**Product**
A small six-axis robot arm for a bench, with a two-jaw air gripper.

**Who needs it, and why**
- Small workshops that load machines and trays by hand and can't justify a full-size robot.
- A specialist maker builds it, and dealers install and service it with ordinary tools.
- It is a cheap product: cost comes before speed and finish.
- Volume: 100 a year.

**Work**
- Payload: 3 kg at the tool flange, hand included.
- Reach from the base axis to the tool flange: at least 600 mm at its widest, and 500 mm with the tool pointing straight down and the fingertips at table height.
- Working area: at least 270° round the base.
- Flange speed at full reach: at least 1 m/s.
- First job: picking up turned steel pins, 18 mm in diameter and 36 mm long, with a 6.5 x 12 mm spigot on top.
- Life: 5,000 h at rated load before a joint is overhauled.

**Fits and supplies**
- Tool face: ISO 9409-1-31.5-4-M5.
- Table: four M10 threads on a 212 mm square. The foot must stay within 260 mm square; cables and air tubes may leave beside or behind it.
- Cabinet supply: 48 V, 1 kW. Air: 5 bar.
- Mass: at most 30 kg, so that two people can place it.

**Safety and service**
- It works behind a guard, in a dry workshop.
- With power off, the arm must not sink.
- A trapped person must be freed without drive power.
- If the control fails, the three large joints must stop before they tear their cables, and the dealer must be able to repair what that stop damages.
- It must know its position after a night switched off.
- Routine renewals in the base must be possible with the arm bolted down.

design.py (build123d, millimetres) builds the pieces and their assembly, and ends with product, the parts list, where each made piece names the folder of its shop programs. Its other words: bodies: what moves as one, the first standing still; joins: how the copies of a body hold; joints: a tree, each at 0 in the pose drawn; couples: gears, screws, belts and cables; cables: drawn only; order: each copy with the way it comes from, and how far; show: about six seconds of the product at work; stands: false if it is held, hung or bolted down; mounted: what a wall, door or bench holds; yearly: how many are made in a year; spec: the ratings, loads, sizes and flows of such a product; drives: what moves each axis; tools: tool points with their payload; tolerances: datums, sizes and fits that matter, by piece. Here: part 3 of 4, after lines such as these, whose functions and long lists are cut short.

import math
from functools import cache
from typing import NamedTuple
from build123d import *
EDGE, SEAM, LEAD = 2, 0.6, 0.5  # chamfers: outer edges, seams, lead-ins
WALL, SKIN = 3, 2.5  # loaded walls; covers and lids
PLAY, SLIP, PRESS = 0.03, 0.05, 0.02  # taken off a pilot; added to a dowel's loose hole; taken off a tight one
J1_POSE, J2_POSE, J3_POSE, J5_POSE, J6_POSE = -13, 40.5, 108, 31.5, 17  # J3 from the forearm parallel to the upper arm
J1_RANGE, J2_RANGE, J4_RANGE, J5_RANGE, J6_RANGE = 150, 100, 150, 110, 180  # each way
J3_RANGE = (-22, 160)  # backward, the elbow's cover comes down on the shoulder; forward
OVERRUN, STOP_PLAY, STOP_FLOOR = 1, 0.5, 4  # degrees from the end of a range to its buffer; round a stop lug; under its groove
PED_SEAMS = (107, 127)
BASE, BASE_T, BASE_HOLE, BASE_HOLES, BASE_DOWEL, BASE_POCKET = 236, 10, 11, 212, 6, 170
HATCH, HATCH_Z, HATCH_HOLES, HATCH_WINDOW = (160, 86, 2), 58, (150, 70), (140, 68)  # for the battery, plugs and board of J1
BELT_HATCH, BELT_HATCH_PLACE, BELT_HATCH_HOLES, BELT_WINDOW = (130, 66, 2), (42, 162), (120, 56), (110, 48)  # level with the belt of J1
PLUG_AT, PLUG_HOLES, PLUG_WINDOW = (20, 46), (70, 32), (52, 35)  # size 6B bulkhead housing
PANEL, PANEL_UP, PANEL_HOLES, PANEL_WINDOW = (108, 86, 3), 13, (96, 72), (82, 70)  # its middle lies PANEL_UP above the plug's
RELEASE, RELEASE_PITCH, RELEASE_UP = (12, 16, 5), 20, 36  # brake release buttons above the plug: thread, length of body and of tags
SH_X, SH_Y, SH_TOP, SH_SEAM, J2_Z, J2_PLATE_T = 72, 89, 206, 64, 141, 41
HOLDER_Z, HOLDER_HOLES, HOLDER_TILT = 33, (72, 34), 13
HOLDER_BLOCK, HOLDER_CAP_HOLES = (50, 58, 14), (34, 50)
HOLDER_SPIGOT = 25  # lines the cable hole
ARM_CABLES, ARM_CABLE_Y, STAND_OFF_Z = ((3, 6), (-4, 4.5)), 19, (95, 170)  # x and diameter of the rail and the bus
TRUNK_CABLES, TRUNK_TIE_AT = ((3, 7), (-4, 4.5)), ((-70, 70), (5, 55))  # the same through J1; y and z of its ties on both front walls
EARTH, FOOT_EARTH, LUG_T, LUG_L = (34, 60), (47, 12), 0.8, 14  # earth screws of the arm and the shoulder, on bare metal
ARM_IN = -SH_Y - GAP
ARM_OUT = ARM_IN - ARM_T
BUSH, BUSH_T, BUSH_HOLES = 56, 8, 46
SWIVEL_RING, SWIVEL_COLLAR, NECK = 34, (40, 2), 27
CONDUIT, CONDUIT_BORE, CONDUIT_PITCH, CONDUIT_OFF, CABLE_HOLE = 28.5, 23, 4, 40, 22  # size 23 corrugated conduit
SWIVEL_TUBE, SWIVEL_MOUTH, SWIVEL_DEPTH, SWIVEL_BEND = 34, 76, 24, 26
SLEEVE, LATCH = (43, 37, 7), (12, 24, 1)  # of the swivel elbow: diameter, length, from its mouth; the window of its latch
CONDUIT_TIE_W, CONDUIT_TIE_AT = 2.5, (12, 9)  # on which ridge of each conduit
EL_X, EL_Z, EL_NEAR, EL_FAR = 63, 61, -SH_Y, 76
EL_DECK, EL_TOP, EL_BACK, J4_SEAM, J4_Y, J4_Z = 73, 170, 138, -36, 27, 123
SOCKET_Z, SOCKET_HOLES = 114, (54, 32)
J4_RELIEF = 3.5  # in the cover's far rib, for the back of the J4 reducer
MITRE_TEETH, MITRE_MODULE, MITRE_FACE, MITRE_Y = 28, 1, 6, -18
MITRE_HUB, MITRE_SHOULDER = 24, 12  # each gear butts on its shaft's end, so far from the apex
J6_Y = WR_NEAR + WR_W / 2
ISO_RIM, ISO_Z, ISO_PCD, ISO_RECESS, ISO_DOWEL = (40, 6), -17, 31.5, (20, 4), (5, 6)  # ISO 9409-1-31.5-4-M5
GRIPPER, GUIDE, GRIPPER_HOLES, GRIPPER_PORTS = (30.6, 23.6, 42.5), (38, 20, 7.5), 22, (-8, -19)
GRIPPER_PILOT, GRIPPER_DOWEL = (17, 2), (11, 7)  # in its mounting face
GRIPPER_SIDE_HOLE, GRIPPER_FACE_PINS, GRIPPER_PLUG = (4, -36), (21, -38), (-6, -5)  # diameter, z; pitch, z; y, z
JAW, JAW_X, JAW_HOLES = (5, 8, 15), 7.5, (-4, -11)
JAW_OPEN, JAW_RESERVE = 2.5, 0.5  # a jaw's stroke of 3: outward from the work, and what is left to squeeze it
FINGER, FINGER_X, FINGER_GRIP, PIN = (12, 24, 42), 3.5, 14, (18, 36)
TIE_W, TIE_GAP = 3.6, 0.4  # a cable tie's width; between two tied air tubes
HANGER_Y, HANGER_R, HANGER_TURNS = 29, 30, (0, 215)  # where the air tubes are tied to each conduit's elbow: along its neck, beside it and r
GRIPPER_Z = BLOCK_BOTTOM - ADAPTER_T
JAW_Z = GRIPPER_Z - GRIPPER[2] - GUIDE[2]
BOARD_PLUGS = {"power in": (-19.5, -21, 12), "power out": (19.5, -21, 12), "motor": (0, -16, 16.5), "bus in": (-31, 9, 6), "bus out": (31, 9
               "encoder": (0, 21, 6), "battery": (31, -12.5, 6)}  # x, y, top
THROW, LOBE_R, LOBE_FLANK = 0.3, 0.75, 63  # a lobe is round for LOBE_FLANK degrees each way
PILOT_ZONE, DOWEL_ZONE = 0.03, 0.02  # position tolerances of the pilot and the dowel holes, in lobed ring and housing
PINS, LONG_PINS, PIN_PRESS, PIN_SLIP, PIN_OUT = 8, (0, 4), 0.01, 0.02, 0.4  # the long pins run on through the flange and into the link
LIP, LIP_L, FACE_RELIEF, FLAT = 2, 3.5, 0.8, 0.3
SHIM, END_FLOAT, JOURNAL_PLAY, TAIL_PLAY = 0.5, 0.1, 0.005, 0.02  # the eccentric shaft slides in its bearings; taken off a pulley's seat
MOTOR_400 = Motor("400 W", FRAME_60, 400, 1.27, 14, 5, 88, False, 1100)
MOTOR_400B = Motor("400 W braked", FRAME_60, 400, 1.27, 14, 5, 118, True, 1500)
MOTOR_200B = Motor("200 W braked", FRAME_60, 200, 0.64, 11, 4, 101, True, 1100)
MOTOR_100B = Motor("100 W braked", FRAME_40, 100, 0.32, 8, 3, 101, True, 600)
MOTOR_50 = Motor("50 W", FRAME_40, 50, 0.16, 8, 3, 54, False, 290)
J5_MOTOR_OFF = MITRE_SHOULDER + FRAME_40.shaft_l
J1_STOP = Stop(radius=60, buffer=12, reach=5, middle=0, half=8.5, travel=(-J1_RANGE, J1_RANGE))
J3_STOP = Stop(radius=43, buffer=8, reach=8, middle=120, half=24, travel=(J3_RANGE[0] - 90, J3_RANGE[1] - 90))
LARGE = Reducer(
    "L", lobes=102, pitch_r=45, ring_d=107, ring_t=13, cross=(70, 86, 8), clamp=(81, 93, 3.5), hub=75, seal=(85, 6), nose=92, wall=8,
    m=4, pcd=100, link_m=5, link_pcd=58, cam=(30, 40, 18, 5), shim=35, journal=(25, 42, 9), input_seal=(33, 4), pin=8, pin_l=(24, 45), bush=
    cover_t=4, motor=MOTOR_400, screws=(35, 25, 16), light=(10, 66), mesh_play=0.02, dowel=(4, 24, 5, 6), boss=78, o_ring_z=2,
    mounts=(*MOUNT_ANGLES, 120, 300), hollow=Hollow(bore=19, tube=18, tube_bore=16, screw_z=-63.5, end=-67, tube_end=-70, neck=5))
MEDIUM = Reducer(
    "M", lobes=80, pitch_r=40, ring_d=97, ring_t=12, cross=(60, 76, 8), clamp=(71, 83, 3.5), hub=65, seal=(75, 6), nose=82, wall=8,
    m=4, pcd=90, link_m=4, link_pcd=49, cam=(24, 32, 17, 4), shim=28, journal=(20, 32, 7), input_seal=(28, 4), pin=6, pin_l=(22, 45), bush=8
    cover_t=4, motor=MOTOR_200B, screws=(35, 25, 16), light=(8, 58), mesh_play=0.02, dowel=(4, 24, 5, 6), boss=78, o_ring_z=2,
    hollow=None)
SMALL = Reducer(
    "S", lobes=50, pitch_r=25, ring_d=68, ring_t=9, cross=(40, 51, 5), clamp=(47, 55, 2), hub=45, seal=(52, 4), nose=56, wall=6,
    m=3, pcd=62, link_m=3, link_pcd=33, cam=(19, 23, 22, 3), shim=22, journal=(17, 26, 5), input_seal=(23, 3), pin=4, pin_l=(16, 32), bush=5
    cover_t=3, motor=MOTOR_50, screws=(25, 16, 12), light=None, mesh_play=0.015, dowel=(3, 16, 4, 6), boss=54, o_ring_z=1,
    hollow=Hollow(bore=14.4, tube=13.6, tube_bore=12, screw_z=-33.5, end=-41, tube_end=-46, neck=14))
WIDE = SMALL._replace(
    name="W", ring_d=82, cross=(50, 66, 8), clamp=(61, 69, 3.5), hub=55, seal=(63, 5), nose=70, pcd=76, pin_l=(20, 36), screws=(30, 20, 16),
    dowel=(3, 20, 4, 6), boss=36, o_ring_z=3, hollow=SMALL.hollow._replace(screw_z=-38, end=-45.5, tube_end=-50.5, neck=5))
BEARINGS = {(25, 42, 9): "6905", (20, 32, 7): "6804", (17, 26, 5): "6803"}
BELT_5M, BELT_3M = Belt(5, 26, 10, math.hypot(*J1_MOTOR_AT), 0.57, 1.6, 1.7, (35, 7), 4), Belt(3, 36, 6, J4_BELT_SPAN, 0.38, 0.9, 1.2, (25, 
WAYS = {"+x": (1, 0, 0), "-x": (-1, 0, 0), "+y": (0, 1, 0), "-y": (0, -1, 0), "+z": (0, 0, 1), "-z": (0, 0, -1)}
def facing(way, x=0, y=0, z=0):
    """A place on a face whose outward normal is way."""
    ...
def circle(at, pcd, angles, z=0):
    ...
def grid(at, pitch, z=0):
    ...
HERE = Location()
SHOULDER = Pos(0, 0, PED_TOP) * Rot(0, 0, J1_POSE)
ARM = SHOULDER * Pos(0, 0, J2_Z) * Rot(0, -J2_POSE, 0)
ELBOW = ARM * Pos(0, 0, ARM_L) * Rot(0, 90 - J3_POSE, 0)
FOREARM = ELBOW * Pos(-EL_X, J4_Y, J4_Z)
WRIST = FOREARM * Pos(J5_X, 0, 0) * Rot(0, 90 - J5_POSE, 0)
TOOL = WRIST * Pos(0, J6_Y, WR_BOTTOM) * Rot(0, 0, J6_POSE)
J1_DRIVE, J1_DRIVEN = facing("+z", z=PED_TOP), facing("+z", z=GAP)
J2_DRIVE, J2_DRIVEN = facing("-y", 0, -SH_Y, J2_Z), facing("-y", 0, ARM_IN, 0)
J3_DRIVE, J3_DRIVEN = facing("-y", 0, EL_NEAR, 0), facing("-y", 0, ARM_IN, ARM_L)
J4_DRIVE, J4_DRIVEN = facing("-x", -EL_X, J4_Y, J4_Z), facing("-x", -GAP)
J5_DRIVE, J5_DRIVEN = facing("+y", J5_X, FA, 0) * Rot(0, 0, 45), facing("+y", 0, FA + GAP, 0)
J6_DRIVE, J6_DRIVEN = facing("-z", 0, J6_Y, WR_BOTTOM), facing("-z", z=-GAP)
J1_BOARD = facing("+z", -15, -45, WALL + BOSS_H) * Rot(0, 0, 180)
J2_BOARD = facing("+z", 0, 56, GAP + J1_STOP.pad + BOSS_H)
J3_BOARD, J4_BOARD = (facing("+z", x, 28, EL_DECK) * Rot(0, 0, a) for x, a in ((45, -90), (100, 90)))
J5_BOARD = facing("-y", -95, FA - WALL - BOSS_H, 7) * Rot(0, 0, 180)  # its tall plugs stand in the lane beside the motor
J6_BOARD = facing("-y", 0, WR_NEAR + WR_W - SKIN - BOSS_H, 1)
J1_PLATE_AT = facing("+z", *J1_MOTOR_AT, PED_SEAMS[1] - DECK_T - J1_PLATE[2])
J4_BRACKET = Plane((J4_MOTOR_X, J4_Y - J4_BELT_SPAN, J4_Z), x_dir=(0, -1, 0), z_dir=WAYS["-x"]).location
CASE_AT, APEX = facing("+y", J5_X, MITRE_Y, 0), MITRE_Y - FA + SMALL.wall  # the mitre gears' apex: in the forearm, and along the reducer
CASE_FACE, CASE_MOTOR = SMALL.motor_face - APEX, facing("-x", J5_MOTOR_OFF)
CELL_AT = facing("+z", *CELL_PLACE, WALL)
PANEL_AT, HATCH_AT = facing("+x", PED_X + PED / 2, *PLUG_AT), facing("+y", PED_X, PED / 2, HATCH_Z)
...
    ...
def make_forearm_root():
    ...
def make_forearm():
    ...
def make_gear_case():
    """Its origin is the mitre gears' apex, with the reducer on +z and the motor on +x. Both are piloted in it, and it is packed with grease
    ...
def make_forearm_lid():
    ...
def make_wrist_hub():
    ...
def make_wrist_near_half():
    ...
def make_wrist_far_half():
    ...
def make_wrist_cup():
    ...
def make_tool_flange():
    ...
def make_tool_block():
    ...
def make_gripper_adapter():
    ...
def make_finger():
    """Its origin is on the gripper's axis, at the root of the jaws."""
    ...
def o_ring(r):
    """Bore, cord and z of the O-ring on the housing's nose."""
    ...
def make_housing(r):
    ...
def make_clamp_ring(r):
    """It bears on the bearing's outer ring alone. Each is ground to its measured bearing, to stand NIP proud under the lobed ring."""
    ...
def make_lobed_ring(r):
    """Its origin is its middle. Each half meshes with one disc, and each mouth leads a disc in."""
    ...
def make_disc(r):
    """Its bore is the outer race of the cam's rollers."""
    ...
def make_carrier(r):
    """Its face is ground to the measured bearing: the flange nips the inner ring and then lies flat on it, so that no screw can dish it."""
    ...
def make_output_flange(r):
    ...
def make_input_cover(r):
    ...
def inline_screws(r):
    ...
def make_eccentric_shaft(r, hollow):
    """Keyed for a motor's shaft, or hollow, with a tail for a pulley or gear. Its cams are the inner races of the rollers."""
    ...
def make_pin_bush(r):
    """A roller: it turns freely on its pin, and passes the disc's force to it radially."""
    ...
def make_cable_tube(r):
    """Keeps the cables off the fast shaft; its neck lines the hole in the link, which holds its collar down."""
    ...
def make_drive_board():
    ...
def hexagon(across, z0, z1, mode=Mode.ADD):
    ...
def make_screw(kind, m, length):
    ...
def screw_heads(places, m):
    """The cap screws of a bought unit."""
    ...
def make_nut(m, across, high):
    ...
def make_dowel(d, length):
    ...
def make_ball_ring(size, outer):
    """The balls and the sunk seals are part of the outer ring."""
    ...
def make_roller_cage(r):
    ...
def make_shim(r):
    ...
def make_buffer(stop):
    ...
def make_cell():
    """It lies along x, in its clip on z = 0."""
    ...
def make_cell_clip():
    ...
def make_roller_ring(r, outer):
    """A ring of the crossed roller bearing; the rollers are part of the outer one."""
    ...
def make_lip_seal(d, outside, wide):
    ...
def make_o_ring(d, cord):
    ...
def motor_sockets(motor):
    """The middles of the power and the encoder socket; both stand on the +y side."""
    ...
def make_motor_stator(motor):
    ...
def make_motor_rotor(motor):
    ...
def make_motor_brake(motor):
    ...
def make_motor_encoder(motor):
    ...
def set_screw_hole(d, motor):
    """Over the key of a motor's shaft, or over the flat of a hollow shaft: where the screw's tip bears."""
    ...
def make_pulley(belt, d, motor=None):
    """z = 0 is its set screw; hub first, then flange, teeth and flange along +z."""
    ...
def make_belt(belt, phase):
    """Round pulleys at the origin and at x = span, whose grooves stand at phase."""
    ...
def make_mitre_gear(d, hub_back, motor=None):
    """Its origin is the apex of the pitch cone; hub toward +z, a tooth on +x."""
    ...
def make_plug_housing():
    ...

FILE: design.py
def make_plug_hood():
    with BuildPart() as hood:
        with BuildSketch(Plane.XY.offset(24)):
            RectangleRounded(60, 43, 5)
        extrude(amount=40)
        fillet(hood.faces().sort_by(Axis.Z)[-1].edges(), 4)
        box(-24, 24, -15.5, 15.5, 16, 24)
        with Locations((0, 0, 64)):
            Cylinder(17.5, 15, align=ABOVE)
        drill([Pos(0, 0, 79)], CONDUIT, 15)
        for y in (-23, 23):
            box(-4, 4, y - 1.5, y + 1.5, 24, 44)
    return hood.part


def make_release_button():
    """Its bezel lies on z = 0, and its button is sunk in the bezel."""
    d, long, tags = RELEASE
    with BuildPart() as button:
        turned([(0, -long), (d, -long, LEAD), (d, 0), (d + 3, 0), (d + 3, 2, LEAD), (d - 3, 2), (d - 3, 1), (0, 1)])
        with Locations((0, -d / 4, -long), (0, d / 4, -long)):
            Box(2.8, 0.6, tags, align=BELOW)
    return button.part

def conduit_paths():
    """Each conduit's ends, its corner and its bend radius, in the coordinates of the link that carries it."""
    y, tilt = ARM_OUT - CONDUIT_OFF, math.radians(HOLDER_TILT)
    reach = SWIVEL_MOUTH - SWIVEL_DEPTH
    low = (Vector(reach * math.sin(tilt), y, J2_Z - reach * math.cos(tilt)), Vector((J2_Z - HOLDER_Z) * math.tan(tilt), y, HOLDER_Z),
           Vector(0, -SH_Y - 18, HOLDER_Z), 33)
    high = (Vector(0, y, reach), Vector(0, y, SOCKET_Z), Vector(0, EL_NEAR - 18, SOCKET_Z), 37)
    return low, high


def conduit_ridges(start, corner, end, radius):
    """A conduit's middle line, and the plane of each ridge, with x toward the outside of the bend."""
    with BuildLine(mode=Mode.PRIVATE) as line:
        FilletPolyline(start, corner, end, radius=radius)
    path, across = line.wire(), (corner - start).cross(end - corner)
    count = round(path.length / CONDUIT_PITCH)
    return path, [Plane(path @ s, x_dir=(path % s).cross(across), z_dir=path % s) for s in ((k + 0.5) / count for k in range(count))]


def make_conduit(*corners):
    path, ridges = conduit_ridges(*corners)
    with BuildPart() as conduit:
        with BuildSketch(Plane(path @ 0, z_dir=path % 0)):
            Circle(CONDUIT_BORE / 2 + 1)
            Circle(CONDUIT_BORE / 2, mode=Mode.SUBTRACT)
        sweep(path=path)
        with BuildSketch(*ridges):
            Circle(CONDUIT / 2)
            Circle(CONDUIT_BORE / 2 + 0.5, mode=Mode.SUBTRACT)
        extrude(amount=1, both=True)
    return conduit.part


def conduit_seat(floor, depth):
    """A fitting's bore, with the barb that snaps behind the conduit's first ridge."""
    drill([floor * Pos(0, 0, depth)], CONDUIT - 1, depth)
    drill([floor * Pos(0, 0, depth)], CONDUIT + 0.1, depth - CONDUIT_PITCH)
    drill([floor * Pos(0, 0, CONDUIT_PITCH - 0.9)], CONDUIT + 0.1, CONDUIT_PITCH - 0.9)


def make_conduit_holder():
    _, corner, end, _ = conduit_paths()[0]
    mouth = HOLDER_AT.inverse() * Plane(end, z_dir=corner - end).location
    with BuildPart() as holder:
        with BuildSketch():
            RectangleRounded(HOLDER_HOLES[0] + 13, HOLDER_HOLES[1] + 16, 6)
        extrude(amount=5)
        with BuildSketch():
            RectangleRounded(*HOLDER_BLOCK[:2], 3)
        extrude(amount=HOLDER_BLOCK[2])
        Cylinder(22, 37, align=ABOVE)
        posts([HERE], HOLDER_SPIGOT / 2 - 0.1, LARGE.wall + 1)
        drill([Pos(0, 0, 37)], 39, 6)
        conduit_seat(mouth, 40)
        drill([Pos(0, 0, 22)], CABLE_HOLE, 22 + LARGE.wall + 1)
        cap_screws = grid(HERE, HOLDER_CAP_HOLES, HOLDER_BLOCK[2])
        drill(cap_screws, 6, 3)
        screw_heads([p * Pos(0, 0, -3) for p in cap_screws], 3)
        drill(circle(HERE, HOLDER_CAP_HOLES[1], (90, 270), HOLDER_BLOCK[2]), 3, 4)
        drill(grid(HERE, HOLDER_HOLES, 5), CLEARANCE[5], 5)
    return holder.part


def make_conduit_socket():
    with BuildPart() as socket:
        with BuildSketch():
            RectangleRounded(SOCKET_HOLES[0] + 13, SOCKET_HOLES[1] + 13, 6)
        extrude(amount=4)
        turned([(CABLE_HOLE, 4), (40, 4), (37, 10), (37, 30), (42, 30), (42, 46, 1), (36, 46), (CONDUIT + 0.1, 40), (CABLE_HOLE, 40)])
        conduit_seat(Pos(0, 0, 18), 22)
        drill([Pos(0, 0, 4)], CABLE_HOLE, 4)
        drill(grid(HERE, SOCKET_HOLES, 4), CLEARANCE[4], 4)
    return socket.part


def make_swivel_elbow():
    """It turns about z in the lid, whose outer face is z = 0; its mouth points to +y."""
    with BuildLine() as line:
        FilletPolyline((0, 0, 3), (0, 0, CONDUIT_OFF), (0, 32, CONDUIT_OFF), radius=SWIVEL_BEND)
    mouth = facing("+y", 0, SWIVEL_MOUTH, CONDUIT_OFF)
    with BuildPart() as elbow:
        with BuildSketch(Plane.XY.offset(3)):
            Circle(SWIVEL_TUBE / 2)
            Circle(CONDUIT_BORE / 2, mode=Mode.SUBTRACT)
            with GridLocations(SWIVEL_TUBE, 0, 2, 1):  # the seam of its two shells
                Rectangle(2 * SEAM, SEAM, mode=Mode.SUBTRACT)
        sweep(path=line.wire())
        catch = -SKIN - BUSH_T - 0.1
        turned([(CONDUIT_BORE + 1, catch - 3), (NECK - 1, catch - 3), (NECK + 0.8, catch - 0.5), (NECK + 0.8, catch), (NECK - 0.1, catch),
                (NECK - 0.1, 0.3), (37, 0.3), (37, 3), (CONDUIT_BORE, 3), (CONDUIT_BORE + 1, 0)])
        with PolarLocations(NECK / 2, 6):
            Box(6, 2, 15, align=BELOW, mode=Mode.SUBTRACT)
        posts([mouth], 18.5, SWIVEL_MOUTH - 32)
        sleeve_d, sleeve_l, back = SLEEVE
        sleeve = mouth * Pos(0, 0, -back - sleeve_l / 2)
        with Locations(sleeve):
            Cylinder(sleeve_d / 2, sleeve_l)
            Torus(sleeve_d / 2, SEAM, mode=Mode.SUBTRACT)
        with Locations(circle(sleeve, sleeve_d, (0, 180))):
            Box(4 * LATCH[2], *LATCH[:2], mode=Mode.SUBTRACT)
        drill([mouth], CONDUIT_BORE, SWIVEL_MOUTH - 32)
        conduit_seat(mouth * Pos(0, 0, -SWIVEL_DEPTH), SWIVEL_DEPTH)
    return elbow.part


def make_swivel_ring():
    """Its collar turns between the lid and the bush; the elbow snaps into it."""
    collar, top, end = SWIVEL_COLLAR[0], -SKIN - 0.15, -SKIN - BUSH_T
    with BuildPart() as ring:
        turned([(NECK, end), (SWIVEL_RING, end, LEAD), (SWIVEL_RING, top - SWIVEL_COLLAR[1]), (collar, top - SWIVEL_COLLAR[1]), (collar, top),
                (SWIVEL_RING, top), (SWIVEL_RING, 0.3), (NECK, 0.3, LEAD)])
    return ring.part


def make_gripper_body():
    """Its origin is the middle of its mounting face."""
    wide, deep, high = GRIPPER
    with BuildPart() as body:
        Box(wide, deep, high, align=BELOW)
        chamfer(body.edges().filter_by(Axis.Z), 1)
        with Locations((0, 0, -high)):
            Box(*GUIDE, align=BELOW)
        for s in (-1, 1):
            for x in (-5, 5):  # grooves for position switches
                box(x - 2, x + 2, s * (deep / 2 - 3), s * deep, 0, -high, Mode.SUBTRACT)
            box(s * (JAW_X - 3.5 - JAW_RESERVE), s * (JAW_X + JAW[0] + 2.5 + JAW_OPEN), -6.05, 6.05, -high - 1.45, -high - 5.55, Mode.SUBTRACT)
            box(s * (JAW_X - 0.5 - JAW_RESERVE), s * (JAW_X + JAW[0] + JAW_OPEN + 0.5), -JAW[1] / 2 - SLIP, JAW[1] / 2 + SLIP, -high - 5,
                -high - GUIDE[2], Mode.SUBTRACT)
            box(s * (wide / 2 - 1), s * wide, -0.8, 0.8, 0, -high, Mode.SUBTRACT)
            drill([facing("+x" if s > 0 else "-x", s * wide / 2, 0, GRIPPER_SIDE_HOLE[1])], GRIPPER_SIDE_HOLE[0], 4.5)
            drill([facing(way, s * GRIPPER_FACE_PINS[0] / 2, y * deep / 2, GRIPPER_FACE_PINS[1]) for way, y in (("+y", 1), ("-y", -1))], 2, 1)
            drill([facing("+x" if s > 0 else "-x", s * GUIDE[0] / 2, 0, -high - GUIDE[2] / 2)], 2.5, 0.6)
        screw_heads([facing("+x", wide / 2, *GRIPPER_PLUG)], 3)
        drill(circle(HERE, GRIPPER_HOLES, (0, 180)), GRIPPER_SCREWS.m, 8.5)
        drill([HERE], *GRIPPER_PILOT)
        mating_holes([Pos(0, 0, -GRIPPER_Z) * GRIPPER_PIN], 3, 4.5)
        drill(gripper_ports(), 5, 4)
    return body.part


def gripper_ports():
    return [facing("-x", -GRIPPER[0] / 2, y, z) for y, z in zip((-6, 6), GRIPPER_PORTS)]


def make_gripper_jaw():
    with BuildPart() as jaw:
        box(JAW_X, JAW_X + JAW[0], -JAW[1] / 2, JAW[1] / 2, -JAW[2], 2)
        box(JAW_X - 3.5, JAW_X + JAW[0] + 2.5, -6, 6, 2, 6)
        tap(FINGER_SCREWS)
    return jaw.part


def make_air_fitting():
    with BuildPart() as fitting:
        hexagon(10, 0, 8)
        turned([(0, -3.5), (5, -3.5), (5, 0), (9.6, 0), (9.6, 14), (8, 14), (8, 15), (10.6, 15), (10.6, 17), (0, 17)])
        drill([Pos(0, 0, 17)], 6, 12)
        drill([Pos(0, 0, 17)], 2.4, 21)
    return fitting.part


def make_tube_coupler(d, long, tube):
    half = [(tube, long / 2), (d - 1, long / 2), (d - 1, long / 2 - 1.5), (d - 3, long / 2 - 1.5), (d - 3, long / 2 - 2.5), (d, long / 2 - 2.5, LEAD),
            (d, 2), (d - 2, 1)]
    with BuildPart() as coupler:
        turned(half + [(p[0], -p[1], *p[2:]) for p in half[::-1]])
    return coupler.part


def make_check_valve(size, apart, tube):
    """Both tubes run through it along z; its hand vent stands on +y."""
    wide, deep, long = size
    with BuildPart() as valve:
        Box(wide, deep, long)
        chamfer(valve.edges().filter_by(Axis.Z), 1)
        posts([facing("+y", 0, deep / 2 + 2, 0)], 3, 3)
        drill([Pos(s * apart / 2, 0, long / 2) for s in (-1, 1)], tube, long)
    return valve.part


def make_cable_tie(tube, tail):
    """Round two tubes that lie side by side along z."""
    with BuildPart() as tie:
        with BuildSketch():
            SlotCenterToCenter(tube + TIE_GAP, tube + 2)
            with Locations((-tube - 2, 0)):
                Rectangle(4, 4.5)
            with Locations((-tube - 3 - tail / 2, 0)):
                Rectangle(tail, 1)
            with GridLocations(tube + TIE_GAP, 0, 2, 1):
                Circle(tube / 2, mode=Mode.SUBTRACT)
        extrude(amount=TIE_W / 2, both=True)
    return tie.part


def make_conduit_tie():
    """Round one ridge of a conduit, on z; its head is on +x."""
    with BuildPart() as tie:
        with BuildSketch():
            Circle(CONDUIT / 2 + 1)
            with Locations((CONDUIT / 2, 0)):
                Rectangle(4.5, 4.5, align=(Align.MIN, Align.CENTER))
                Rectangle(9, 1, align=(Align.MIN, Align.CENTER))
            Circle(CONDUIT / 2, mode=Mode.SUBTRACT)
        extrude(amount=CONDUIT_TIE_W / 2, both=True)
    return tie.part


def make_hanger_tie():
    """Round the neck of a conduit's elbow, on z, and round both air tubes, on +x."""
    with BuildPart() as tie:
        with BuildSketch():
            for grown, mode in ((1, Mode.ADD), (0, Mode.SUBTRACT)):
                neck, tubes = SWIVEL_TUBE / 2 + grown, 8 + grown
                side = Vector(1, 0).rotate(Axis.Z, math.degrees(math.acos((neck - tubes) / HANGER_R)))
                near, far = side * neck, side * tubes + Vector(HANGER_R, 0)
                Circle(neck, mode=mode)
                with Locations((HANGER_R, 0)):
                    Circle(tubes, mode=mode)
                Polygon((near.X, -near.Y), (far.X, -far.Y), (far.X, far.Y), (near.X, near.Y), align=None, mode=mode)
            with Locations((-SWIVEL_TUBE / 2 - 2.5, 0)):
                Rectangle(4.5, 4.5)
            with Locations((-SWIVEL_TUBE / 2 - 14, 0)):
                Rectangle(20, 1)
        extrude(amount=TIE_W / 2, both=True)
    return tie.part


def make_stand_off(cables):
    """Its foot is stuck on z = 0; the cables run along y."""
    high = ARM_CABLE_Y - WALL
    with BuildPart() as post:
        Box(16, 16, 1.5, align=ABOVE)
        Box(4, TIE_W, high, align=ABOVE)
        with BuildSketch(Plane.XZ):
            with Locations((0, high)):
                SlotOverall(15, cables[0][1] + 2)
        extrude(amount=TIE_W / 2, both=True)
        for x, d in cables:
            drill([facing("+y", x, TIE_W, high)], d, 2 * TIE_W)
    return post.part


def make_lug():
    """Its eye lies on z = 0; the lead comes from -y."""
    with BuildPart() as lug:
        Cylinder(4, LUG_T, align=ABOVE)
        box(-1.5, 1.5, 0, -LUG_L, 0, LUG_T)
        posts([facing("-y", 0, -LUG_L, 2.1)], 2, 7)
        drill([facing("-y", 0, -LUG_L, 2.1)], 2.5, 7)
        drill([Pos(0, 0, LUG_T)], 4.3, LUG_T)
    return lug.part


def make_workpiece():
    d, long = PIN
    with BuildPart() as pin:
        turned([(0, -long), (d, -long, LEAD), (d, 0, LEAD), (6.5, 0), (6.5, 12, LEAD), (0, 12)])
    return pin.part


# ---------------------------------------------------------------- pieces and their places

PIECES, MAKERS, PLACES, JOINS, ORDER = {}, {}, {}, [], []
BODIES = {name: [] for name in ("pedestal", "shoulder", "upper arm", "elbow", "forearm", "wrist", "tool")}
JOINTS, COUPLES, DRIVES, TOLERANCES = [], [], [], {}
FRAMES = dict(zip(BODIES, (HERE, SHOULDER, ARM, ELBOW, FOREARM, WRIST, TOOL)))
PLATE, PROFILE = "aluminium 6061-T6", "aluminium 6063-T6"
CASED, HARD = "case-hardening steel 16MnCr5", "bearing steel 100Cr6"  # both at 60 HRC
BLACK, GREEN, CREAM, NYLON = "#1b1d20 paint", "#4d9a2a paint", "#efe9cf plastic", "black plastic"


def made(name, maker, *sizes, material=PLATE, finish=BLACK):
    PIECES[name] = {"folder": name.lower().replace(" ", "_"), "material": material, "finish": finish}
    MAKERS[name] = (maker, sizes)
    return name


def bought(name, what, maker, *sizes, **words):
    PIECES[name] = {"bought": what, **words}
    MAKERS[name] = (maker, sizes)
    return name


def point(at, x=0, y=0, z=0):
    return [round(v, 4) for v in (at * Pos(x, y, z)).position]


def direction(at, way="+z"):
    return [round(v, 6) for v in (at * Pos(WAYS.get(way, way))).position - at.position]


def thread(at, m, depth, male=False, pitch=None):
    return {"male": male, "d": m, "pitch": pitch or PITCH[m], "from": point(at), "to": point(at, z=-depth)}


def put(piece, body, at=None):
    """Adds a copy, by default where its link stands, and gives its name."""
    PLACES.setdefault(piece, []).append(FRAMES[body] if at is None else at)
    name = f"{piece}-{len(PLACES[piece])}"
    BODIES.setdefault(body, []).append(name)
    return name


def step(copies, at=HERE, way="+z", travel=120):
    return {"put": copies if isinstance(copies, list) else [copies], "from": direction(at, way), "travel": travel}


def group(name, steps):
    ORDER.append({"group": name, "steps": [{"put": steps[0]["put"]}, *steps[1:]]})
    return "@" + name


def screw_piece(kind, m, length):
    """Cap screws are of class 12.9, the others of 10.9 or 45H; all are set with medium thread locker."""
    label = {CAP: "Cap", BUTTON: "Button", FLUSH: "Countersunk", SET: "Set"}[kind]
    return bought(f"{label} screw M{m}x{length}", f"{kind} M{m}x{length}", make_screw, kind, m, length, finish="blackened steel")


def fasten(s, body, at=None, travel=0):
    """Adds a pattern of screws, and gives the step that drives them."""
    places = [(FRAMES[body] if at is None else at) * p * Pos(0, 0, -s.sunk) for p in s.places]
    return step([put(screw_piece(s.kind, s.m, s.length), body, p) for p in places], places[0], travel=travel or s.length + 3)


def dowels(d, length, proud, places, body, holder, hard=False):
    """Presses dowels into holder, from the side on which they stand out."""
    if hard:
        piece = bought(f"Hardened dowel {d}x{length}", f"hardened dowel pin ISO 8734 A, {d} x {length}", make_dowel, d, length,
                       material=HARD, finish="steel")
    else:
        piece = bought(f"Dowel {d}x{length}", f"ISO2338 {d}x{length}", make_dowel, d, length)
    copies = [put(piece, body, p * Pos(0, 0, proud - length)) for p in places]
    JOINS.extend([copy, holder, "press"] for copy in copies)
    return step(copies, places[0], travel=length + 5)


def buffers(stop, driven, body, holder):
    """Presses both buffers of a stop into the floor of its groove; they are renewed after a crash."""
    what = f"polyurethane round cord {stop.buffer} mm, 90 Shore A, {stop.pad - STOP_PLAY:g} long"
    piece = bought(f"Buffer {stop.buffer}", what, make_buffer, stop, material="TPU", finish="#d9772b plastic")
    places = buffer_places(stop, FRAMES[body] * driven)
    copies = [put(piece, body, p * Pos(0, 0, -STOP_PLAY)) for p in places]
    JOINS.extend([copy, holder, "press"] for copy in copies)
    return step(copies, places[0], travel=20)


def ball_bearing(size, at, inner_body, outer_body):
    number = BEARINGS[size]
    what = f"BEARING {number}" if number != "6905" else "ball bearing 6905 2RS C3, 25 x 42 x 9"
    words = ({}, {}) if number != "6905" else ({"material": "steel", "grams": 14}, {"material": "steel", "grams": 28})
    return [put(bought(f"Bearing {number} {ring} ring", what, make_ball_ring, size, ring == "outer", **more), body, at)
            for ring, body, more in zip(("inner", "outer"), (inner_body, outer_body), words)]


def lip_seal(d, outside, wide, body, at):
    return put(bought(f"Lip seal {d}", f"radial shaft seal {d} x {outside} x {wide}", make_lip_seal, d, outside, wide, material="rubber NBR",
                      finish="black rubber"), body, at)


def hinge(name, on, moves, at, limits=None):
    JOINTS.append({"name": name, "type": "hinge", "on": on, "moves": moves, "at": point(at), "axis": direction(at),
                   **({"range": limits} if limits else {})})


class Gearing(NamedTuple):
    steps: list
    at: Location  # its mounting face
    shaft: Location  # the same, turned with the eccentric shaft
    angle: float
    body: str
    copy: str


def dowel_tolerances(r, face):
    """Holds the pilot and the two dowel holes on which ring and housing meet to their places; face is the z of their joint."""
    pilot = {"at": [r.ring_d / 2, 0, face - LIP_L / 2], "position": PILOT_ZONE}
    return {"features": [pilot, *({"at": point(at), "position": DOWEL_ZONE} for at in dowel_places(r, face / 2))]}


def reducer(axis, r, fixed, drive, output, driven, hollow=False, sense=1):
    """Adds one reducer and its moving bodies. sense is -1 where its housing rides on the link that the joint moves."""
    # It is filled with grease. Its ball bearings are sealed; flange sealant closes the lobed ring's faces, and thread locker the screw holes
    at = FRAMES[fixed] * drive * Pos(0, 0, -r.wall)
    across = (at.inverse() * FRAMES[output] * driven).x_axis.direction
    turn = math.degrees(math.atan2(across.Y, across.X))
    angle = -(r.lobes - 1) * turn % 360
    out, shaft, fast, size = at * Rot(0, 0, turn), at * Rot(0, 0, angle), f"{axis} input", r.name
    core = SMALL if r is WIDE else r  # the size of its gearing

    housing = put(made(f"Reducer housing {size}", make_housing, r, finish="aluminium"), fixed, at)
    what = "crossed roller bearing {} x {} x {}".format(*r.cross)
    grams = {"L": 50, "M": 45, "W": 40, "S": 13}[size]
    inner, outer = (put(bought(f"Crossed roller {size} {ring} ring", what, make_roller_ring, r, ring == "outer", material="steel", grams=grams), body,
                        at) for ring, body in (("inner", output), ("outer", fixed)))
    clamp = put(made(f"Clamp ring {size}", make_clamp_ring, r, material="mild steel S235", finish="steel"), fixed, at * Pos(0, 0, r.ring_front))
    carrier = put(made(f"Carrier {size}", make_carrier, r, material="alloy steel 42CrMo4", finish="steel"), output, out)
    tips = r.ring_front - r.ring_t - PIN_OUT
    pins = [dowels(r.pin, length, 0, [p * Rot(180, 0, 0) for p in pin_places(r, tips, which, out)], output, carrier, hard=True)
            for length, which in zip(r.pin_l, ([k for k in range(PINS) if k not in LONG_PINS], LONG_PINS))]
    bushes = [put(made(f"Pin bush {core.name}", make_pin_bush, core, material=HARD, finish="steel"), output, p)
              for p in pin_places(r, r.ring_front - r.ring_t, at=out)]
    seal = lip_seal(r.hub, *r.seal, fixed, at * Pos(0, 0, r.wall - r.seal[1]))
    flange = put(made(f"Output flange {size}", make_output_flange, r, material="aluminium 7075-T6", finish="aluminium"), output, out)
    ring = put(made(f"Lobed ring {size}", make_lobed_ring, r, material=HARD, finish="steel"), fixed, at * Pos(0, 0, r.middle))
    eccentric = put(made(f"{'Hollow' if hollow else 'Keyed'} eccentric shaft {core.name}", make_eccentric_shaft, core, hollow, material=CASED,
                         finish="steel"), fast, shaft * Pos(0, 0, r.middle - core.middle))
    front = ball_bearing(r.journal, at * Pos(0, 0, r.middle + r.shoulder), fast, output)
    back = ball_bearing(r.journal, at * Pos(0, 0, r.middle - r.shoulder - r.journal[2]), fast, fixed)
    cover = put(made(f"Input cover {size}", make_input_cover, r, finish="aluminium"), fixed, at)
    input_seal = lip_seal(r.journal[0], *r.input_seal, fixed, at * Pos(0, 0, r.motor_face + 3.7 + r.input_seal[1]) * Rot(180, 0, 0))
    groove, cord, z = o_ring(r)
    nose_seal = put(bought(f"O-ring {size}", f"ORING {groove:g}x{cord:g}", make_o_ring, groove, cord), fixed, at * Pos(0, 0, z))
    # The load turns with the shaft, so its bearings' outer rings are pressed, and the inner rings slide on. All are of clearance C3.
    JOINS.extend([a, b, "press"] for a, b in ((seal, housing), (input_seal, cover), (front[1], carrier), (back[1], cover)))
    # Housing and cover are warmed and shrunk on the ring, which centres them; two dowels take its torque through the housing into the link.
    JOINS.extend([ring, other, "press"] for other in (housing, cover))
    keys = dowels(*r.dowel[:3], dowel_places(r, at=at), fixed, housing, hard=True)
    TOLERANCES.update({f"Reducer housing {size}": dowel_tolerances(r, r.ring_front), f"Lobed ring {size}": dowel_tolerances(r, r.ring_t / 2)})

    hinge(fast, fixed, fast, at)
    cage = bought(f"Roller cage {core.name}", "roller and cage assembly {} x {}, {} rollers {} long".format(*r.cam), make_roller_cage, core,
                  material=HARD, finish="steel")
    shim = bought(f"Shim {core.name}", f"hardened shim ring {r.journal[0]} x {r.shim} x {SHIM}", make_shim, core, material="spring steel",
                  finish="steel")
    discs, stack = [], [step(eccentric)]
    for side, letter in ((1, "A"), (-1, "B")):
        body, way = f"{axis} disc {letter}", "+z" if side > 0 else "-z"
        centre = shaft * Pos(side * THROW, 0, r.middle + side * r.cam_w / 2)
        stack += [step(put(cage, body, centre), at, way), step(put(shim, fast, at * Pos(0, 0, r.middle + side * (r.cam_w + SHIM / 2))), at, way)]
        discs.append(put(made(f"Cycloidal disc {core.name}", make_disc, core, material=HARD, finish="blackened steel"), body,
                         centre * Rot(0, 0, turn - angle + 90 - 90 * side)))
        hinge(body, fast, body, centre)
        COUPLES.append({"follows": body, "drive": axis, "ratio": sense * r.lobes, "between": [discs[-1], bushes[0]]})
    COUPLES.append({"follows": fast, "drive": axis, "ratio": -sense * (r.lobes - 1), "between": [discs[0], bushes[0] if sense > 0 else ring]})

    # From the ring on, nothing is forced: each disc is laid in by its timing hole, and the shaft and the warm cover slide into place.
    lid = group(f"{axis} input cover", [step(cover), step(back, at), step(input_seal, at, "-z")])
    steps = [step(housing), keys, step([inner, outer], at, "-z"), step(clamp, at, "-z"), step(carrier, at, "-z"), step(seal, at), step(flange, at),
             fasten(flange_screws(r), output, out), *pins, step(front, at, "-z"), step(bushes, at, "-z"), step(ring, at, "-z"),
             step(discs[0], at, "-z"), step(group(f"{axis} shaft and cages", stack), at, "-z"), step(discs[1], at, "-z"), step(lid, at, "-z"),
             fasten(case_screws(r), fixed, at), step(nose_seal, at)]
    if hollow:
        steps.append(step(put(made(f"Cable tube {size}", make_cable_tube, r, material="acetal (POM)", finish="white plastic"), output, out), at))
    return Gearing(steps, at, shaft, angle, fast, eccentric)


SOCKET_SIDES = {"J1": 90, "J2": 180, "J3": 0, "J4": 0, "J5": 90, "J6": -90}  # how each motor is turned on its four screws
MOTORS = {}


def servo(axis, motor, fixed, at, rotor_body, angle, rated, speed):
    """Adds a servo motor and its drive's ratings; gives its copies, the rotor last."""
    case = at * Rot(0, 0, SOCKET_SIDES[axis])
    MOTORS[axis] = motor, case
    what = f"servo motor 48 V {motor.watts} W, {motor.torque} N m, 3000 rpm, {motor.frame.side} mm frame, 17-bit multi-turn encoder"
    what += ", 24 V spring-applied brake" * motor.brake
    parts = [("stator", make_motor_stator, 0.47, "#2a2c30 paint"), *[("brake", make_motor_brake, 0.28, "aluminium")] * motor.brake,
             ("encoder", make_motor_encoder, 0.06, NYLON), ("rotor", make_motor_rotor, 0.19, "steel")]
    whole = sum(part[2] for part in parts)
    copies = [put(bought(f"Motor {motor.name} {part}", what, maker, motor, finish=finish, grams=round(motor.grams * share / whole)),
                  *((rotor_body, at * Rot(0, 0, angle)) if part == "rotor" else (fixed, case))) for part, maker, share, finish in parts]
    # rated: the motor's rated torque through a gearing of 70% efficiency; the drive board limits the peak to twice that.
    DRIVES.append({"joint": axis, "by": [copies[0], copies[-1]], "rated": rated, "peak": 2 * rated, "speed": speed, "brake": motor.brake})
    return copies


def inline_drive(axis, r, motor, fixed, drive, output, driven, rated, speed, sense=1):
    """A reducer with its motor keyed into the eccentric shaft; gives the steps that mount it."""
    gearing = reducer(axis, r, fixed, drive, output, driven, sense=sense)
    copies = servo(axis, motor, fixed, gearing.at * Pos(0, 0, r.motor_face), gearing.body, gearing.angle, rated, speed)
    unit = group(f"{axis} drive", gearing.steps + [step(copies, gearing.at, "-z"), fasten(inline_screws(r), fixed, gearing.at)])
    return [step(unit, gearing.at, "-z", 220), fasten(mount_screws(r, drive), fixed)]


def wheel(piece, body, at, m, tip, hub, z=0, way="-z", towards=None):
    """Adds a bought pulley or gear with its set screw; gives its name and its two steps."""
    PIECES[piece]["threads"] = [thread(facing("+x", hub / 2, 0, z), m, hub / 2 - tip)]
    copy = put(piece, body, at)
    screw = Screws(SET, m, 5, 0, [facing("+x", tip + 5, 0, z)])
    return copy, [step(copy, towards, way, 40), fasten(screw, body, at)]


def pulley(belt, d, motor, body, at, towards, way):
    piece = bought(f"Pulley {belt.pitch}M bore {d}", f"timing pulley HTD {belt.pitch}M, {belt.teeth} teeth, bore {d}", make_pulley, belt, d, motor,
                   material="aluminium", finish="aluminium")
    return wheel(piece, body, at, belt.screw, set_screw_hole(d, motor), belt.hub[0], way=way, towards=towards)


def belt_drive(axis, belt, r, gearing, motor, fixed, motor_at, rated, speed):
    """Adds a motor beside a hollow reducer, both pulleys and the belt."""
    body, big_at = f"{axis} motor", gearing.at * Pos(0, 0, r.hollow.screw_z)
    flip = HERE if r is LARGE else Rot(180, 0, 0)
    there = (gearing.at.inverse() * motor_at).position
    across = (motor_at.inverse() * gearing.shaft).x_axis.direction
    copies = servo(axis, motor, fixed, motor_at, body, math.degrees(math.atan2(across.Y, across.X)), rated, speed)
    big, on_reducer = pulley(belt, r.journal[0], None, gearing.body, big_at * Rot(0, 0, gearing.angle) * flip, gearing.at, "-z")
    small, on_motor = pulley(belt, motor.shaft, motor, body, big_at * Pos(there.X, there.Y, 0) * Rot(0, 0, gearing.angle) * flip, gearing.at, "+z")
    line = math.degrees(math.atan2(there.Y, there.X))
    phase = (gearing.angle - line) * (1 if r is LARGE else -1)
    piece = bought(f"Belt {belt.pitch}M", f"timing belt HTD {2 * belt.span + belt.pitch * belt.teeth:g}-{belt.pitch}M-{belt.width}", make_belt, belt,
                   phase, material="rubber", finish="black rubber")
    loop = put(piece, fixed, big_at * Rot(0, 0, line) * flip * Pos(0, 0, belt.hub[1] / 2 + 1.5))
    hinge(body, fixed, body, motor_at)
    COUPLES.append({"follows": body, "drive": gearing.body, "between": [small, big], "belt": loop})
    return copies, on_reducer, on_motor, {"put": [loop], "in_place": "wound"}


def drive_board(body, at, travel=40):
    board = put(made("Drive board", make_drive_board, material="FR4", finish="green plastic"), body, FRAMES[body] * at)
    return [step(board, FRAMES[body] * at, travel=travel), fasten(board_screws(at, 0), body)]


def on(link, points, way, z):
    return [link * facing(way, *p, z) for p in points]


hinge("J1", "pedestal", "shoulder", J1_DRIVE, [-J1_RANGE - J1_POSE, J1_RANGE - J1_POSE])
hinge("J2", "shoulder", "upper arm", SHOULDER * J2_DRIVE, [-J2_RANGE - J2_POSE, J2_RANGE - J2_POSE])
hinge("J3", "upper arm", "elbow", ELBOW * J3_DRIVE, [end - J3_POSE for end in J3_RANGE])
hinge("J4", "elbow", "forearm", ELBOW * J4_DRIVE, [-J4_RANGE, J4_RANGE])
hinge("J5", "forearm", "wrist", FOREARM * J5_DRIVE, [J5_POSE - J5_RANGE, J5_POSE + J5_RANGE])
hinge("J6", "wrist", "tool", WRIST * J6_DRIVE, [J6_POSE - J6_RANGE, J6_POSE + J6_RANGE])

# Pedestal and J1: built hanging from the top plate, and closed from below.
base = put(made("Base plate", make_base_plate), "pedestal")
lower_shell = put(made("Lower shell", make_lower_shell, material=PROFILE), "pedestal")
motor_deck = put(made("Motor deck", make_motor_deck), "pedestal")
upper_shell = put(made("Upper shell", make_upper_shell, material=PROFILE), "pedestal")
top_plate = put(made("Top plate", make_top_plate), "pedestal")
motor_plate = put(made("J1 motor plate", make_j1_motor_plate, finish="aluminium"), "pedestal")
panel = put(made("Connector panel", make_connector_panel, material="aluminium 5052-H32"), "pedestal", PANEL_AT)
hatch = put(made("Pedestal hatch", make_hatch, HATCH, HATCH_HOLES, material="aluminium 5052-H32"), "pedestal", HATCH_AT)
belt_hatch = put(made("Belt hatch", make_hatch, BELT_HATCH, BELT_HATCH_HOLES, material="aluminium 5052-H32"), "pedestal", BELT_HATCH_AT)
PLUG = "heavy connector size 6B, 2 x 40 A and 12 signal poles, with its latch"
plug = [put(bought(name, PLUG, maker, finish="grey paint", grams=grams), "pedestal", PANEL_AT * Pos(0, 0, PANEL[2]))
        for name, maker, grams in (("Plug housing", make_plug_housing, 130), ("Plug hood", make_plug_hood, 160))]
plug_nuts = [put(bought("Nut M4", "ISO4032 M4", make_nut, 4, 7, 3.2), "pedestal", p) for p in grid(PANEL_AT, PLUG_HOLES, -3.2)]
button = bought("Release button", "momentary push button 12 mm, sunk face, 24 V 2 A", make_release_button, finish="nickel", grams=6,
                threads=[thread(HERE, RELEASE[0], RELEASE[1], True, 0.75)])
button_nut = bought("Panel nut", "panel nut M12 x 0.75", make_nut, RELEASE[0], 14, 2, material="brass", finish="nickel",
                    threads=[thread(Pos(0, 0, 2), RELEASE[0], 2, False, 0.75)])
buttons = [put(button, "pedestal", PANEL_AT * p) for p in RELEASE_AT]
button_nuts = [put(button_nut, "pedestal", PANEL_AT * p * Pos(0, 0, -PANEL[2] - 2)) for p in RELEASE_AT]
trunk_tie = bought("Trunk stand-off", "self-adhesive cable stand-off with its tie", make_stand_off, TRUNK_CABLES, material="PA6",
                   finish="white plastic")
low_tie, high_tie = (put(trunk_tie, link, FRAMES[link] * at) for link, at in zip(("pedestal", "shoulder"), TRUNK_TIES))

clip = put(bought("Cell clip", "self-adhesive clip for an AA cell", make_cell_clip, material="PA6", finish="white plastic", flexible=True), "pedestal",
           CELL_AT)
cell = put(bought("Encoder battery", "lithium primary cell ER14505, 3.6 V 2.4 Ah, with its lead and plug", make_cell, finish="#2f5fa8 plastic",
                  grams=19), "pedestal", CELL_AT)
JOINS.extend([[clip, base, "glue"], [cell, clip, "snap"], [low_tie, lower_shell, "glue"]])
j1 = reducer("J1", LARGE, "pedestal", J1_DRIVE, "shoulder", J1_DRIVEN, hollow=True)
j1_motor, on_reducer, on_motor, j1_belt = belt_drive("J1", BELT_5M, LARGE, j1, MOTOR_400, "pedestal", J1_PLATE_AT, 90, 120)
j1_unit = group("J1 motor", [step(motor_plate), step(j1_motor, way="-z"), fasten(J1_MOTOR_SCREWS, "pedestal"), *on_motor])
pedestal = group("pedestal", [
    step(top_plate), step(group("J1 reducer", j1.steps + on_reducer), way="-z"), fasten(mount_screws(LARGE, J1_DRIVE), "pedestal"),
    step(upper_shell, way="-z"), fasten(TOP_SCREWS, "pedestal"),
    step(group("motor deck", [step(motor_deck), dowels(4, 30, 5, on(HERE, PED_DOWELS, "+z", PED_SEAMS[1]), "pedestal", motor_deck),
                              step(j1_unit, way="-z"), fasten(J1_PLATE_SCREWS, "pedestal"), fasten(JACK_SCREW, "pedestal")]), way="-z"),
    j1_belt, step(group("lower shell", [step(lower_shell), step(low_tie, way="+x", travel=30)]), way="-z"),
    step(group("inlet", [step(panel), step(plug, way="+x"), fasten(PLUG_SCREWS, "pedestal"), step(plug_nuts, way="-x", travel=15),
                         step(buttons, way="+x", travel=30), step(button_nuts, way="-x", travel=25)]), way="+x"),
    fasten(PANEL_SCREWS, "pedestal"),
    step(group("base", [step(base), dowels(4, 10, 4, on(HERE, BASE_DOWELS, "+z", BASE_T), "pedestal", base), *drive_board("pedestal", J1_BOARD),
                        step(clip), step(cell)]), way="-z"),
    fasten(TIE_BOLTS, "pedestal"), step(hatch, way="+y", travel=30), fasten(HATCH_SCREWS, "pedestal"),
    step(belt_hatch, way="+y", travel=30), fasten(BELT_HATCH_SCREWS, "pedestal")])

# Shoulder and J2.
foot = put(made("Shoulder foot", make_shoulder_foot), "shoulder")
j2_plate = put(made("J2 plate", make_j2_plate), "shoulder")
holder = put(bought("Conduit holder", "flanged conduit holder, size 23", make_conduit_holder, material="PA6", finish=NYLON), "shoulder",
             SHOULDER * HOLDER_AT)
lug = bought("Earth lug", "crimp ring terminal M4, 1.5 mm2", make_lug, material="copper", finish="nickel")
JOINS.append([high_tie, foot, "glue"])
shoulder = group("shoulder frame", [
    step(foot), step(high_tie, SHOULDER, "+x", 30), buffers(J1_STOP, J1_DRIVEN, "shoulder", foot),
    dowels(4, 10, 4, on(SHOULDER, FOOT_DOWELS, "+z", SH_SEAM), "shoulder", foot),
    step(put(lug, "shoulder", SHOULDER * FOOT_EARTH_AT)), fasten(FOOT_EARTH_SCREW, "shoulder"), step(j2_plate), fasten(FOOT_BOLTS, "shoulder"),
    step(holder, SHOULDER, "-y"), fasten(HOLDER_SCREWS, "shoulder")])
build = [{"put": [pedestal]}, step(shoulder), fasten(J1_SCREWS, "shoulder"), *drive_board("shoulder", J2_BOARD, 80),
         *inline_drive("J2", LARGE, MOTOR_400B, "shoulder", J2_DRIVE, "upper arm", J2_DRIVEN, 90, 120),
         step(put(made("Shoulder cover", make_shoulder_cover, material=PROFILE), "shoulder"), SHOULDER, "+y", 180), fasten(SH_SCREWS, "shoulder"),
         step(put(made("Shoulder lid", make_shoulder_lid), "shoulder")), fasten(SH_LID_SCREWS, "shoulder")]

# Elbow with J3 and J4, built on the bench.
j3_plate = put(made("J3 plate", make_j3_plate, finish=GREEN), "elbow")
deck = put(made("Elbow deck", make_elbow_deck, finish=GREEN), "elbow")
socket = put(bought("Conduit socket", "flanged conduit socket, size 23", make_conduit_socket, material="PA6", finish=NYLON), "elbow",
             ELBOW * SOCKET_AT)
j4 = reducer("J4", WIDE, "elbow", J4_DRIVE, "forearm", J4_DRIVEN, hollow=True)
j4_motor, on_reducer, on_motor, j4_belt = belt_drive("J4", BELT_3M, WIDE, j4, MOTOR_100B, "elbow", ELBOW * J4_BRACKET, 10, 180)
j4_bracket = group("J4 motor", [step(put(made("Motor bracket", make_motor_bracket, finish="aluminium"), "elbow", ELBOW * J4_BRACKET)),
                                step(j4_motor, ELBOW * J4_BRACKET, "-z"), fasten(BRACKET_MOTOR_SCREWS, "elbow", ELBOW * J4_BRACKET), *on_motor])
elbow = group("elbow", [
    step(j3_plate), *inline_drive("J3", MEDIUM, MOTOR_200B, "elbow", J3_DRIVE, "upper arm", J3_DRIVEN, 35, 150, sense=-1),
    step(put(made("J3 box", make_j3_box, material=PROFILE, finish=GREEN), "elbow"), ELBOW, "+y", 180), fasten(J3_PLATE_SCREWS, "elbow"),
    step(put(made("J3 lid", make_j3_lid, finish=GREEN), "elbow"), ELBOW, "+y"), fasten(J3_LID_SCREWS, "elbow"),
    step(deck, ELBOW), dowels(4, 20, 4, on(ELBOW, DECK_DOWELS, "+z", EL_DECK), "elbow", deck), fasten(DECK_SCREWS, "elbow"),
    step(put(made("J4 plate", make_j4_plate, finish=GREEN), "elbow"), ELBOW), fasten(J4_PLATE_SCREWS, "elbow"),
    step(group("J4 reducer", j4.steps + on_reducer), ELBOW, "+x", 220), fasten(mount_screws(WIDE, J4_DRIVE), "elbow"),
    step(j4_bracket, ELBOW), j4_belt, fasten(J4_BRACKET_SCREWS, "elbow"),
    *drive_board("elbow", J3_BOARD, 110), *drive_board("elbow", J4_BOARD, 110),
    {"put": [put(made("Elbow cover", make_elbow_cover, material=PROFILE, finish=GREEN), "elbow")],
     "path": [direction(ELBOW, move) for move in ((J4_RELIEF, 0, 0), (0, 0, 120))]}, fasten(EL_FRONT_SCREWS, "elbow"),
    fasten(EL_UNDER_SCREWS, "elbow", travel=160),
    step(socket, ELBOW, "-y"), fasten(SOCKET_SCREWS, "elbow"),
    step(put(made("Elbow lid", make_elbow_lid, finish=GREEN), "elbow"), ELBOW), fasten(EL_LID_FRONT, "elbow"), fasten(EL_LID_BACK, "elbow")])

# Upper arm. Each conduit's elbow swivels in the lid and keeps its place with the conduit.
arm = put(made("Upper arm", make_upper_arm), "upper arm")
lid_steps, conduits, necks = [step(put(made("Upper arm lid", make_upper_arm_lid), "upper arm"))], [], []
conduit_tie = bought("Conduit tie", f"cable tie {CONDUIT_TIE_W} mm", make_conduit_tie, material="PA6", finish=NYLON, flexible=True)
for axis, at, body, turn, path, end, ridge in zip(("J2", "J3"), SWIVELS, ("shoulder", "elbow"), (180 + HOLDER_TILT - J2_POSE, J3_POSE - 90),
                                                  conduit_paths(), (holder, socket), CONDUIT_TIE_AT):
    turned_at = ARM * at * Rot(0, 0, turn)
    bush = put(made("Swivel bush", make_swivel_bush, material="acetal (POM)", finish=NYLON), "upper arm", ARM * at)
    ring = put(bought("Swivel ring", "swivel ring for a conduit elbow, size 23", make_swivel_ring, material="PA6", finish=NYLON), body, turned_at)
    swivel = put(bought("Swivel elbow", "snap-in conduit elbow 90 degrees, size 23", make_swivel_elbow, material="PA6", finish=NYLON), body,
                 turned_at)
    conduit = put(bought(f"{axis} conduit", "corrugated polyamide conduit, size 23", make_conduit, *path, material="PA6", finish=NYLON, grams=18,
                         flexible=True), body)
    band = put(conduit_tie, body, FRAMES[body] * conduit_ridges(*path)[1][ridge].location)
    JOINS.extend([[conduit, swivel, "snap"], [conduit, end, "snap"], [swivel, ring, "snap"], [band, conduit, "tie"]])
    necks.append((body, swivel, turned_at * facing("+y", 0, HANGER_Y, CONDUIT_OFF)))
    lid_steps += [step(ring, ARM, "+y"), step(bush, ARM, "+y"), fasten(BUSH_SCREWS, "upper arm", ARM * at)]
    conduits += [step(group(f"{axis} conduit", [step(swivel), step(conduit, turned_at, "+y", 40)]), ARM, "-y", 60), {"put": [band], "in_place": "tied"}]
stand_off = bought("Cable stand-off", "self-adhesive cable stand-off with its tie", make_stand_off, ARM_CABLES, material="PA6", finish="white plastic")
stand_offs = [put(stand_off, "upper arm", ARM * facing("-y", 0, ARM_IN - WALL, z)) for z in STAND_OFF_Z]
JOINS.extend([copy, arm, "glue"] for copy in stand_offs)
tab = put(made("Stop tab", make_stop_tab, material="mild steel S235", finish="blackened steel"), "upper arm", ARM * TAB_AT)
channel = group("upper arm", [
    step(arm), step(tab, ARM, "-y", 60), fasten(TAB_SCREWS, "upper arm"), buffers(J3_STOP, J3_DRIVEN, "upper arm", arm),
    step(stand_offs, ARM, "-y", 60), step(put(lug, "upper arm", ARM * EARTH_AT), ARM, "-y", 60), fasten(EARTH_SCREW, "upper arm")])
build += [step(channel, ARM, "-y"), fasten(J2_SCREWS, "upper arm"), step(elbow, ARM, "+y", 250), fasten(J3_SCREWS, "upper arm"),
          step(group("upper arm lid", lid_steps), ARM, "-y"), fasten(ARM_LID_SCREWS, "upper arm"), *conduits]

# Forearm and J5: the motor lies lengthwise, behind a pair of mitre gears. It goes in last, on its gear case, after the board's trunk plugs.
j5 = reducer("J5", SMALL, "forearm", J5_DRIVE, "wrist", J5_DRIVEN, hollow=True)
MITRE = f"mitre gear, module {MITRE_MODULE}, {MITRE_TEETH} teeth, bored to a shoulder, "
gear_back, pinion_back = SMALL.hollow.screw_z - APEX + 3, J5_MOTOR_OFF - 13
gear = bought("Mitre gear", f"{MITRE}{SMALL.journal[0]} mm", make_mitre_gear, SMALL.journal[0], gear_back, material="steel", finish="steel")
gear, on_reducer = wheel(gear, j5.body, j5.shaft * Pos(0, 0, APEX), 3, set_screw_hole(SMALL.journal[0], None), MITRE_HUB, gear_back - 3,
                         towards=j5.at)
case_at = FOREARM * CASE_AT
j5_at, tooth = case_at * CASE_MOTOR, (case_at.inverse() * j5.shaft).x_axis.direction
pinion_angle = (180 / MITRE_TEETH + 90 + math.degrees(math.atan2(tooth.Y, tooth.X))) % (360 / MITRE_TEETH)
j5_motor = servo("J5", MOTOR_100B, "forearm", j5_at, "J5 motor", pinion_angle, 10, 180)
pinion = bought("Mitre pinion", f"{MITRE}{MOTOR_100B.shaft} mm", make_mitre_gear, MOTOR_100B.shaft, pinion_back, MOTOR_100B, material="steel",
                finish="steel")
pinion, on_motor = wheel(pinion, "J5 motor", j5_at * Pos(0, 0, J5_MOTOR_OFF) * Rot(0, 0, pinion_angle) * Rot(180, 0, 0), 3,
                         set_screw_hole(MOTOR_100B.shaft, MOTOR_100B), MITRE_HUB, pinion_back - 3, "+z", j5_at)
hinge("J5 motor", "forearm", "J5 motor", j5_at)
COUPLES.append({"follows": "J5 motor", "drive": j5.body, "ratio": 1, "between": [pinion, gear]})
j5_unit = group("J5 motor", [step(put(made("Gear case", make_gear_case, finish="aluminium"), "forearm", case_at)),
                             step(group("J5 motor and pinion", [step(j5_motor), *on_motor]), j5_at, "-z"),
                             fasten(CASE_MOTOR_SCREWS, "forearm", case_at)])
forearm = group("forearm", [
    step(put(made("Forearm", make_forearm), "forearm")), step(group("J5 reducer", j5.steps + on_reducer), FOREARM, "-y"),
    fasten(mount_screws(SMALL, J5_DRIVE), "forearm"), *drive_board("forearm", J5_BOARD, 90)])
build += [step(put(made("Forearm root", make_forearm_root), "forearm"), FOREARM, "-x"), fasten(J4_SCREWS, "forearm"),
          step(forearm, FOREARM, "-x", 60), fasten(TONGUE_FAR, "forearm"), fasten(TONGUE_SIDES, "forearm"),
          step(j5_unit, FOREARM, "-y", 70), fasten(CASE_SCREWS, "forearm", case_at),
          step(put(made("Forearm lid", make_forearm_lid), "forearm"), FOREARM, "-y", 40), fasten(FA_LID_SCREWS, "forearm"),
          fasten(TONGUE_NEAR, "forearm")]

# Wrist and J6. The cup goes on the open near half; the far half is plugged while it is held beside it, and closes the wrist.
hub = put(made("Wrist hub", make_wrist_hub), "wrist")
near_half = put(made("Wrist near half", make_wrist_near_half), "wrist")
cup = put(made("Wrist cup", make_wrist_cup), "wrist")
j6_unit = group("wrist cup", [step(cup), dowels(3, 10, 4, [WRIST * p for p in CUP_DOWELS], "wrist", cup),
                              *inline_drive("J6", SMALL, MOTOR_50, "wrist", J6_DRIVE, "tool", J6_DRIVEN, 5, 300)])
far_half = group("wrist far half", [step(put(made("Wrist far half", make_wrist_far_half), "wrist")), *drive_board("wrist", J6_BOARD)])
near_screws, far_screws = (CUP_SCREWS._replace(places=[p for p in CUP_SCREWS.places if (p.position.Y > J6_Y) == far]) for far in (False, True))
build += [step(group("wrist hub", [step(hub), dowels(4, 10, 4, [WRIST * HUB_DOWEL], "wrist", hub)]), WRIST, "+y"),
          step(group("wrist near half", [step(near_half), dowels(3, 10, 4, [WRIST * p for p in WR_DOWELS], "wrist", near_half)]), WRIST, "+y"),
          fasten(J5_SCREWS, "wrist"), step(j6_unit, WRIST, "-z", 80), fasten(near_screws, "wrist"), step(far_half, WRIST, "+y"),
          fasten(WR_SCREWS, "wrist"), fasten(far_screws, "wrist")]

# Tool.
tool_flange = put(made("Tool flange", make_tool_flange, material="steel C45", finish="blackened steel"), "tool")
AIR_GRIPPER, body_at = "parallel gripper with a double-acting air cylinder, bore 16, stroke 6, 0.1 to 0.7 MPa", TOOL * Pos(0, 0, GRIPPER_Z)
tapped = [thread(p, GRIPPER_SCREWS.m, 8.5) for p in circle(HERE, GRIPPER_HOLES, (0, 180))] + [thread(p, 5, 4) for p in gripper_ports()]
gripper = [put(bought("Gripper body", AIR_GRIPPER, make_gripper_body, finish="aluminium", grams=97, threads=tapped), "tool", body_at)]
finger_steps = []
for letter, at in zip("AB", FINGER_AT):
    body = f"jaw {letter}"
    gripper.append(put(bought("Gripper jaw", AIR_GRIPPER, make_gripper_jaw, finish="steel", grams=9,
                              threads=[thread(p * Pos(0, 0, -FINGER_SCREWS.grip), 3, JAW[0]) for p in FINGER_SCREWS.places]), body, TOOL * at))
    finger_steps += [step(put(made("Finger", make_finger, material="acetal (POM)", finish=CREAM), body, TOOL * at), TOOL * at, "+x", 40),
                     fasten(FINGER_SCREWS, body, TOOL * at)]
    # A jaw's range starts on the work; without work it closes JAW_RESERVE further
    JOINTS.append({"name": body, "type": "slide", "on": "tool", "moves": body, "at": point(TOOL * at, JAW_X + JAW[0] / 2, 0, 4),
                   "axis": direction(TOOL * at, "+x"), "range": [0, JAW_OPEN]})
    DRIVES.append({"joint": body, "by": [gripper[0], gripper[-1]], "rated": 34, "peak": 45, "speed": 50})
fittings = [put(bought("Air fitting", "push-in fitting M5 for 6 mm tube", make_air_fitting, material="brass", finish="nickel",
                       threads=[thread(HERE, 5, 3.5, True)]), "tool", body_at * p) for p in gripper_ports()]
workpiece = put(bought("Workpiece", "turned steel pin 18 x 48", make_workpiece, material="steel", finish="steel", prop=True), "tool",
                TOOL * Pos(0, 0, JAW_Z - FINGER[2] + FINGER_GRIP))
adapter = put(made("Gripper adapter", make_gripper_adapter), "tool")
hand = group("hand", [step(adapter), dowels(4, 10, 4, [TOOL * ADAPTER_DOWEL], "tool", adapter), dowels(3, 10, 4, [TOOL * GRIPPER_PIN], "tool", adapter),
                      step(gripper, TOOL, "-z"), fasten(GRIPPER_SCREWS, "tool"), step(fittings, TOOL, "-x", 30), step(workpiece, TOOL, "-z"),
                      *finger_steps])
build += [fasten(J6_PLUGS, "tool", travel=20),
          step(tool_flange, TOOL, "-z", 40), fasten(J6_SCREWS, "tool"), dowels(ISO_DOWEL[0], 12, 6, [TOOL * ISO_PIN_AT], "tool", tool_flange),
          step(put(made("Tool block", make_tool_block), "tool"), TOOL, "-z", 40), fasten(ISO_SCREWS, "tool"), step(hand, TOOL, "-z", 30),
          fasten(ADAPTER_SCREWS, "tool")]

# ---------------------------------------------------------------- cables and air tubes

CABLES = []
BOARDS = {"J1": ("pedestal", J1_BOARD), "J2": ("shoulder", J2_BOARD), "J3": ("elbow", J3_BOARD), "J4": ("elbow", J4_BOARD),
          "J5": ("forearm", J5_BOARD), "J6": ("wrist", J6_BOARD)}
(RAIL_X, ARM_D), (BUS_X, CORE_D) = ARM_CABLES
TRUNK_D, SIGNAL_D, EARTH_D, WIRE_D, AIR_D = TRUNK_CABLES[0][1], 4, 2.5, 1.2, 6
POWER, BUS, MOTOR_LEAD, ENCODER_LEAD, AIR = "black rubber", "#6b3fa0 plastic", "#e07a1f plastic", "#2f8f4e plastic", "clear"


def via(link, *points, radius=0):
    """Corners of a cable, in the coordinates of a link."""
    return [(link, (FRAMES[link] * Pos(*p)).position, radius) for p in points]


def on_board(axis, name, *heights):
    link, at = BOARDS[axis]
    x, y, top = BOARD_PLUGS[name]
    return via(link, *[(at * Pos(x, y, top + height)).position for height in heights])

def on_motor(axis, socket, way, *distances):
    """From the power (0) or encoder (1) socket of a motor, along way in the motor's coordinates."""
    motor, case = MOTORS[axis]
    half = {"x": (8, 6), "y": (4, 4), "z": (7, 6)}[way[1]][socket]
    return [(BOARDS[axis][0], (case * Pos(motor_sockets(motor)[socket] + Vector(WAYS[way]) * (half + distance))).position, 0)
            for distance in distances]


def lay(d, finish, through):
    CABLES.append({"d": d, "finish": finish,
                   "through": [[link, [round(v, 2) for v in at], [round(v, 4) for v in way.normalized()]] for link, at, way in through]})
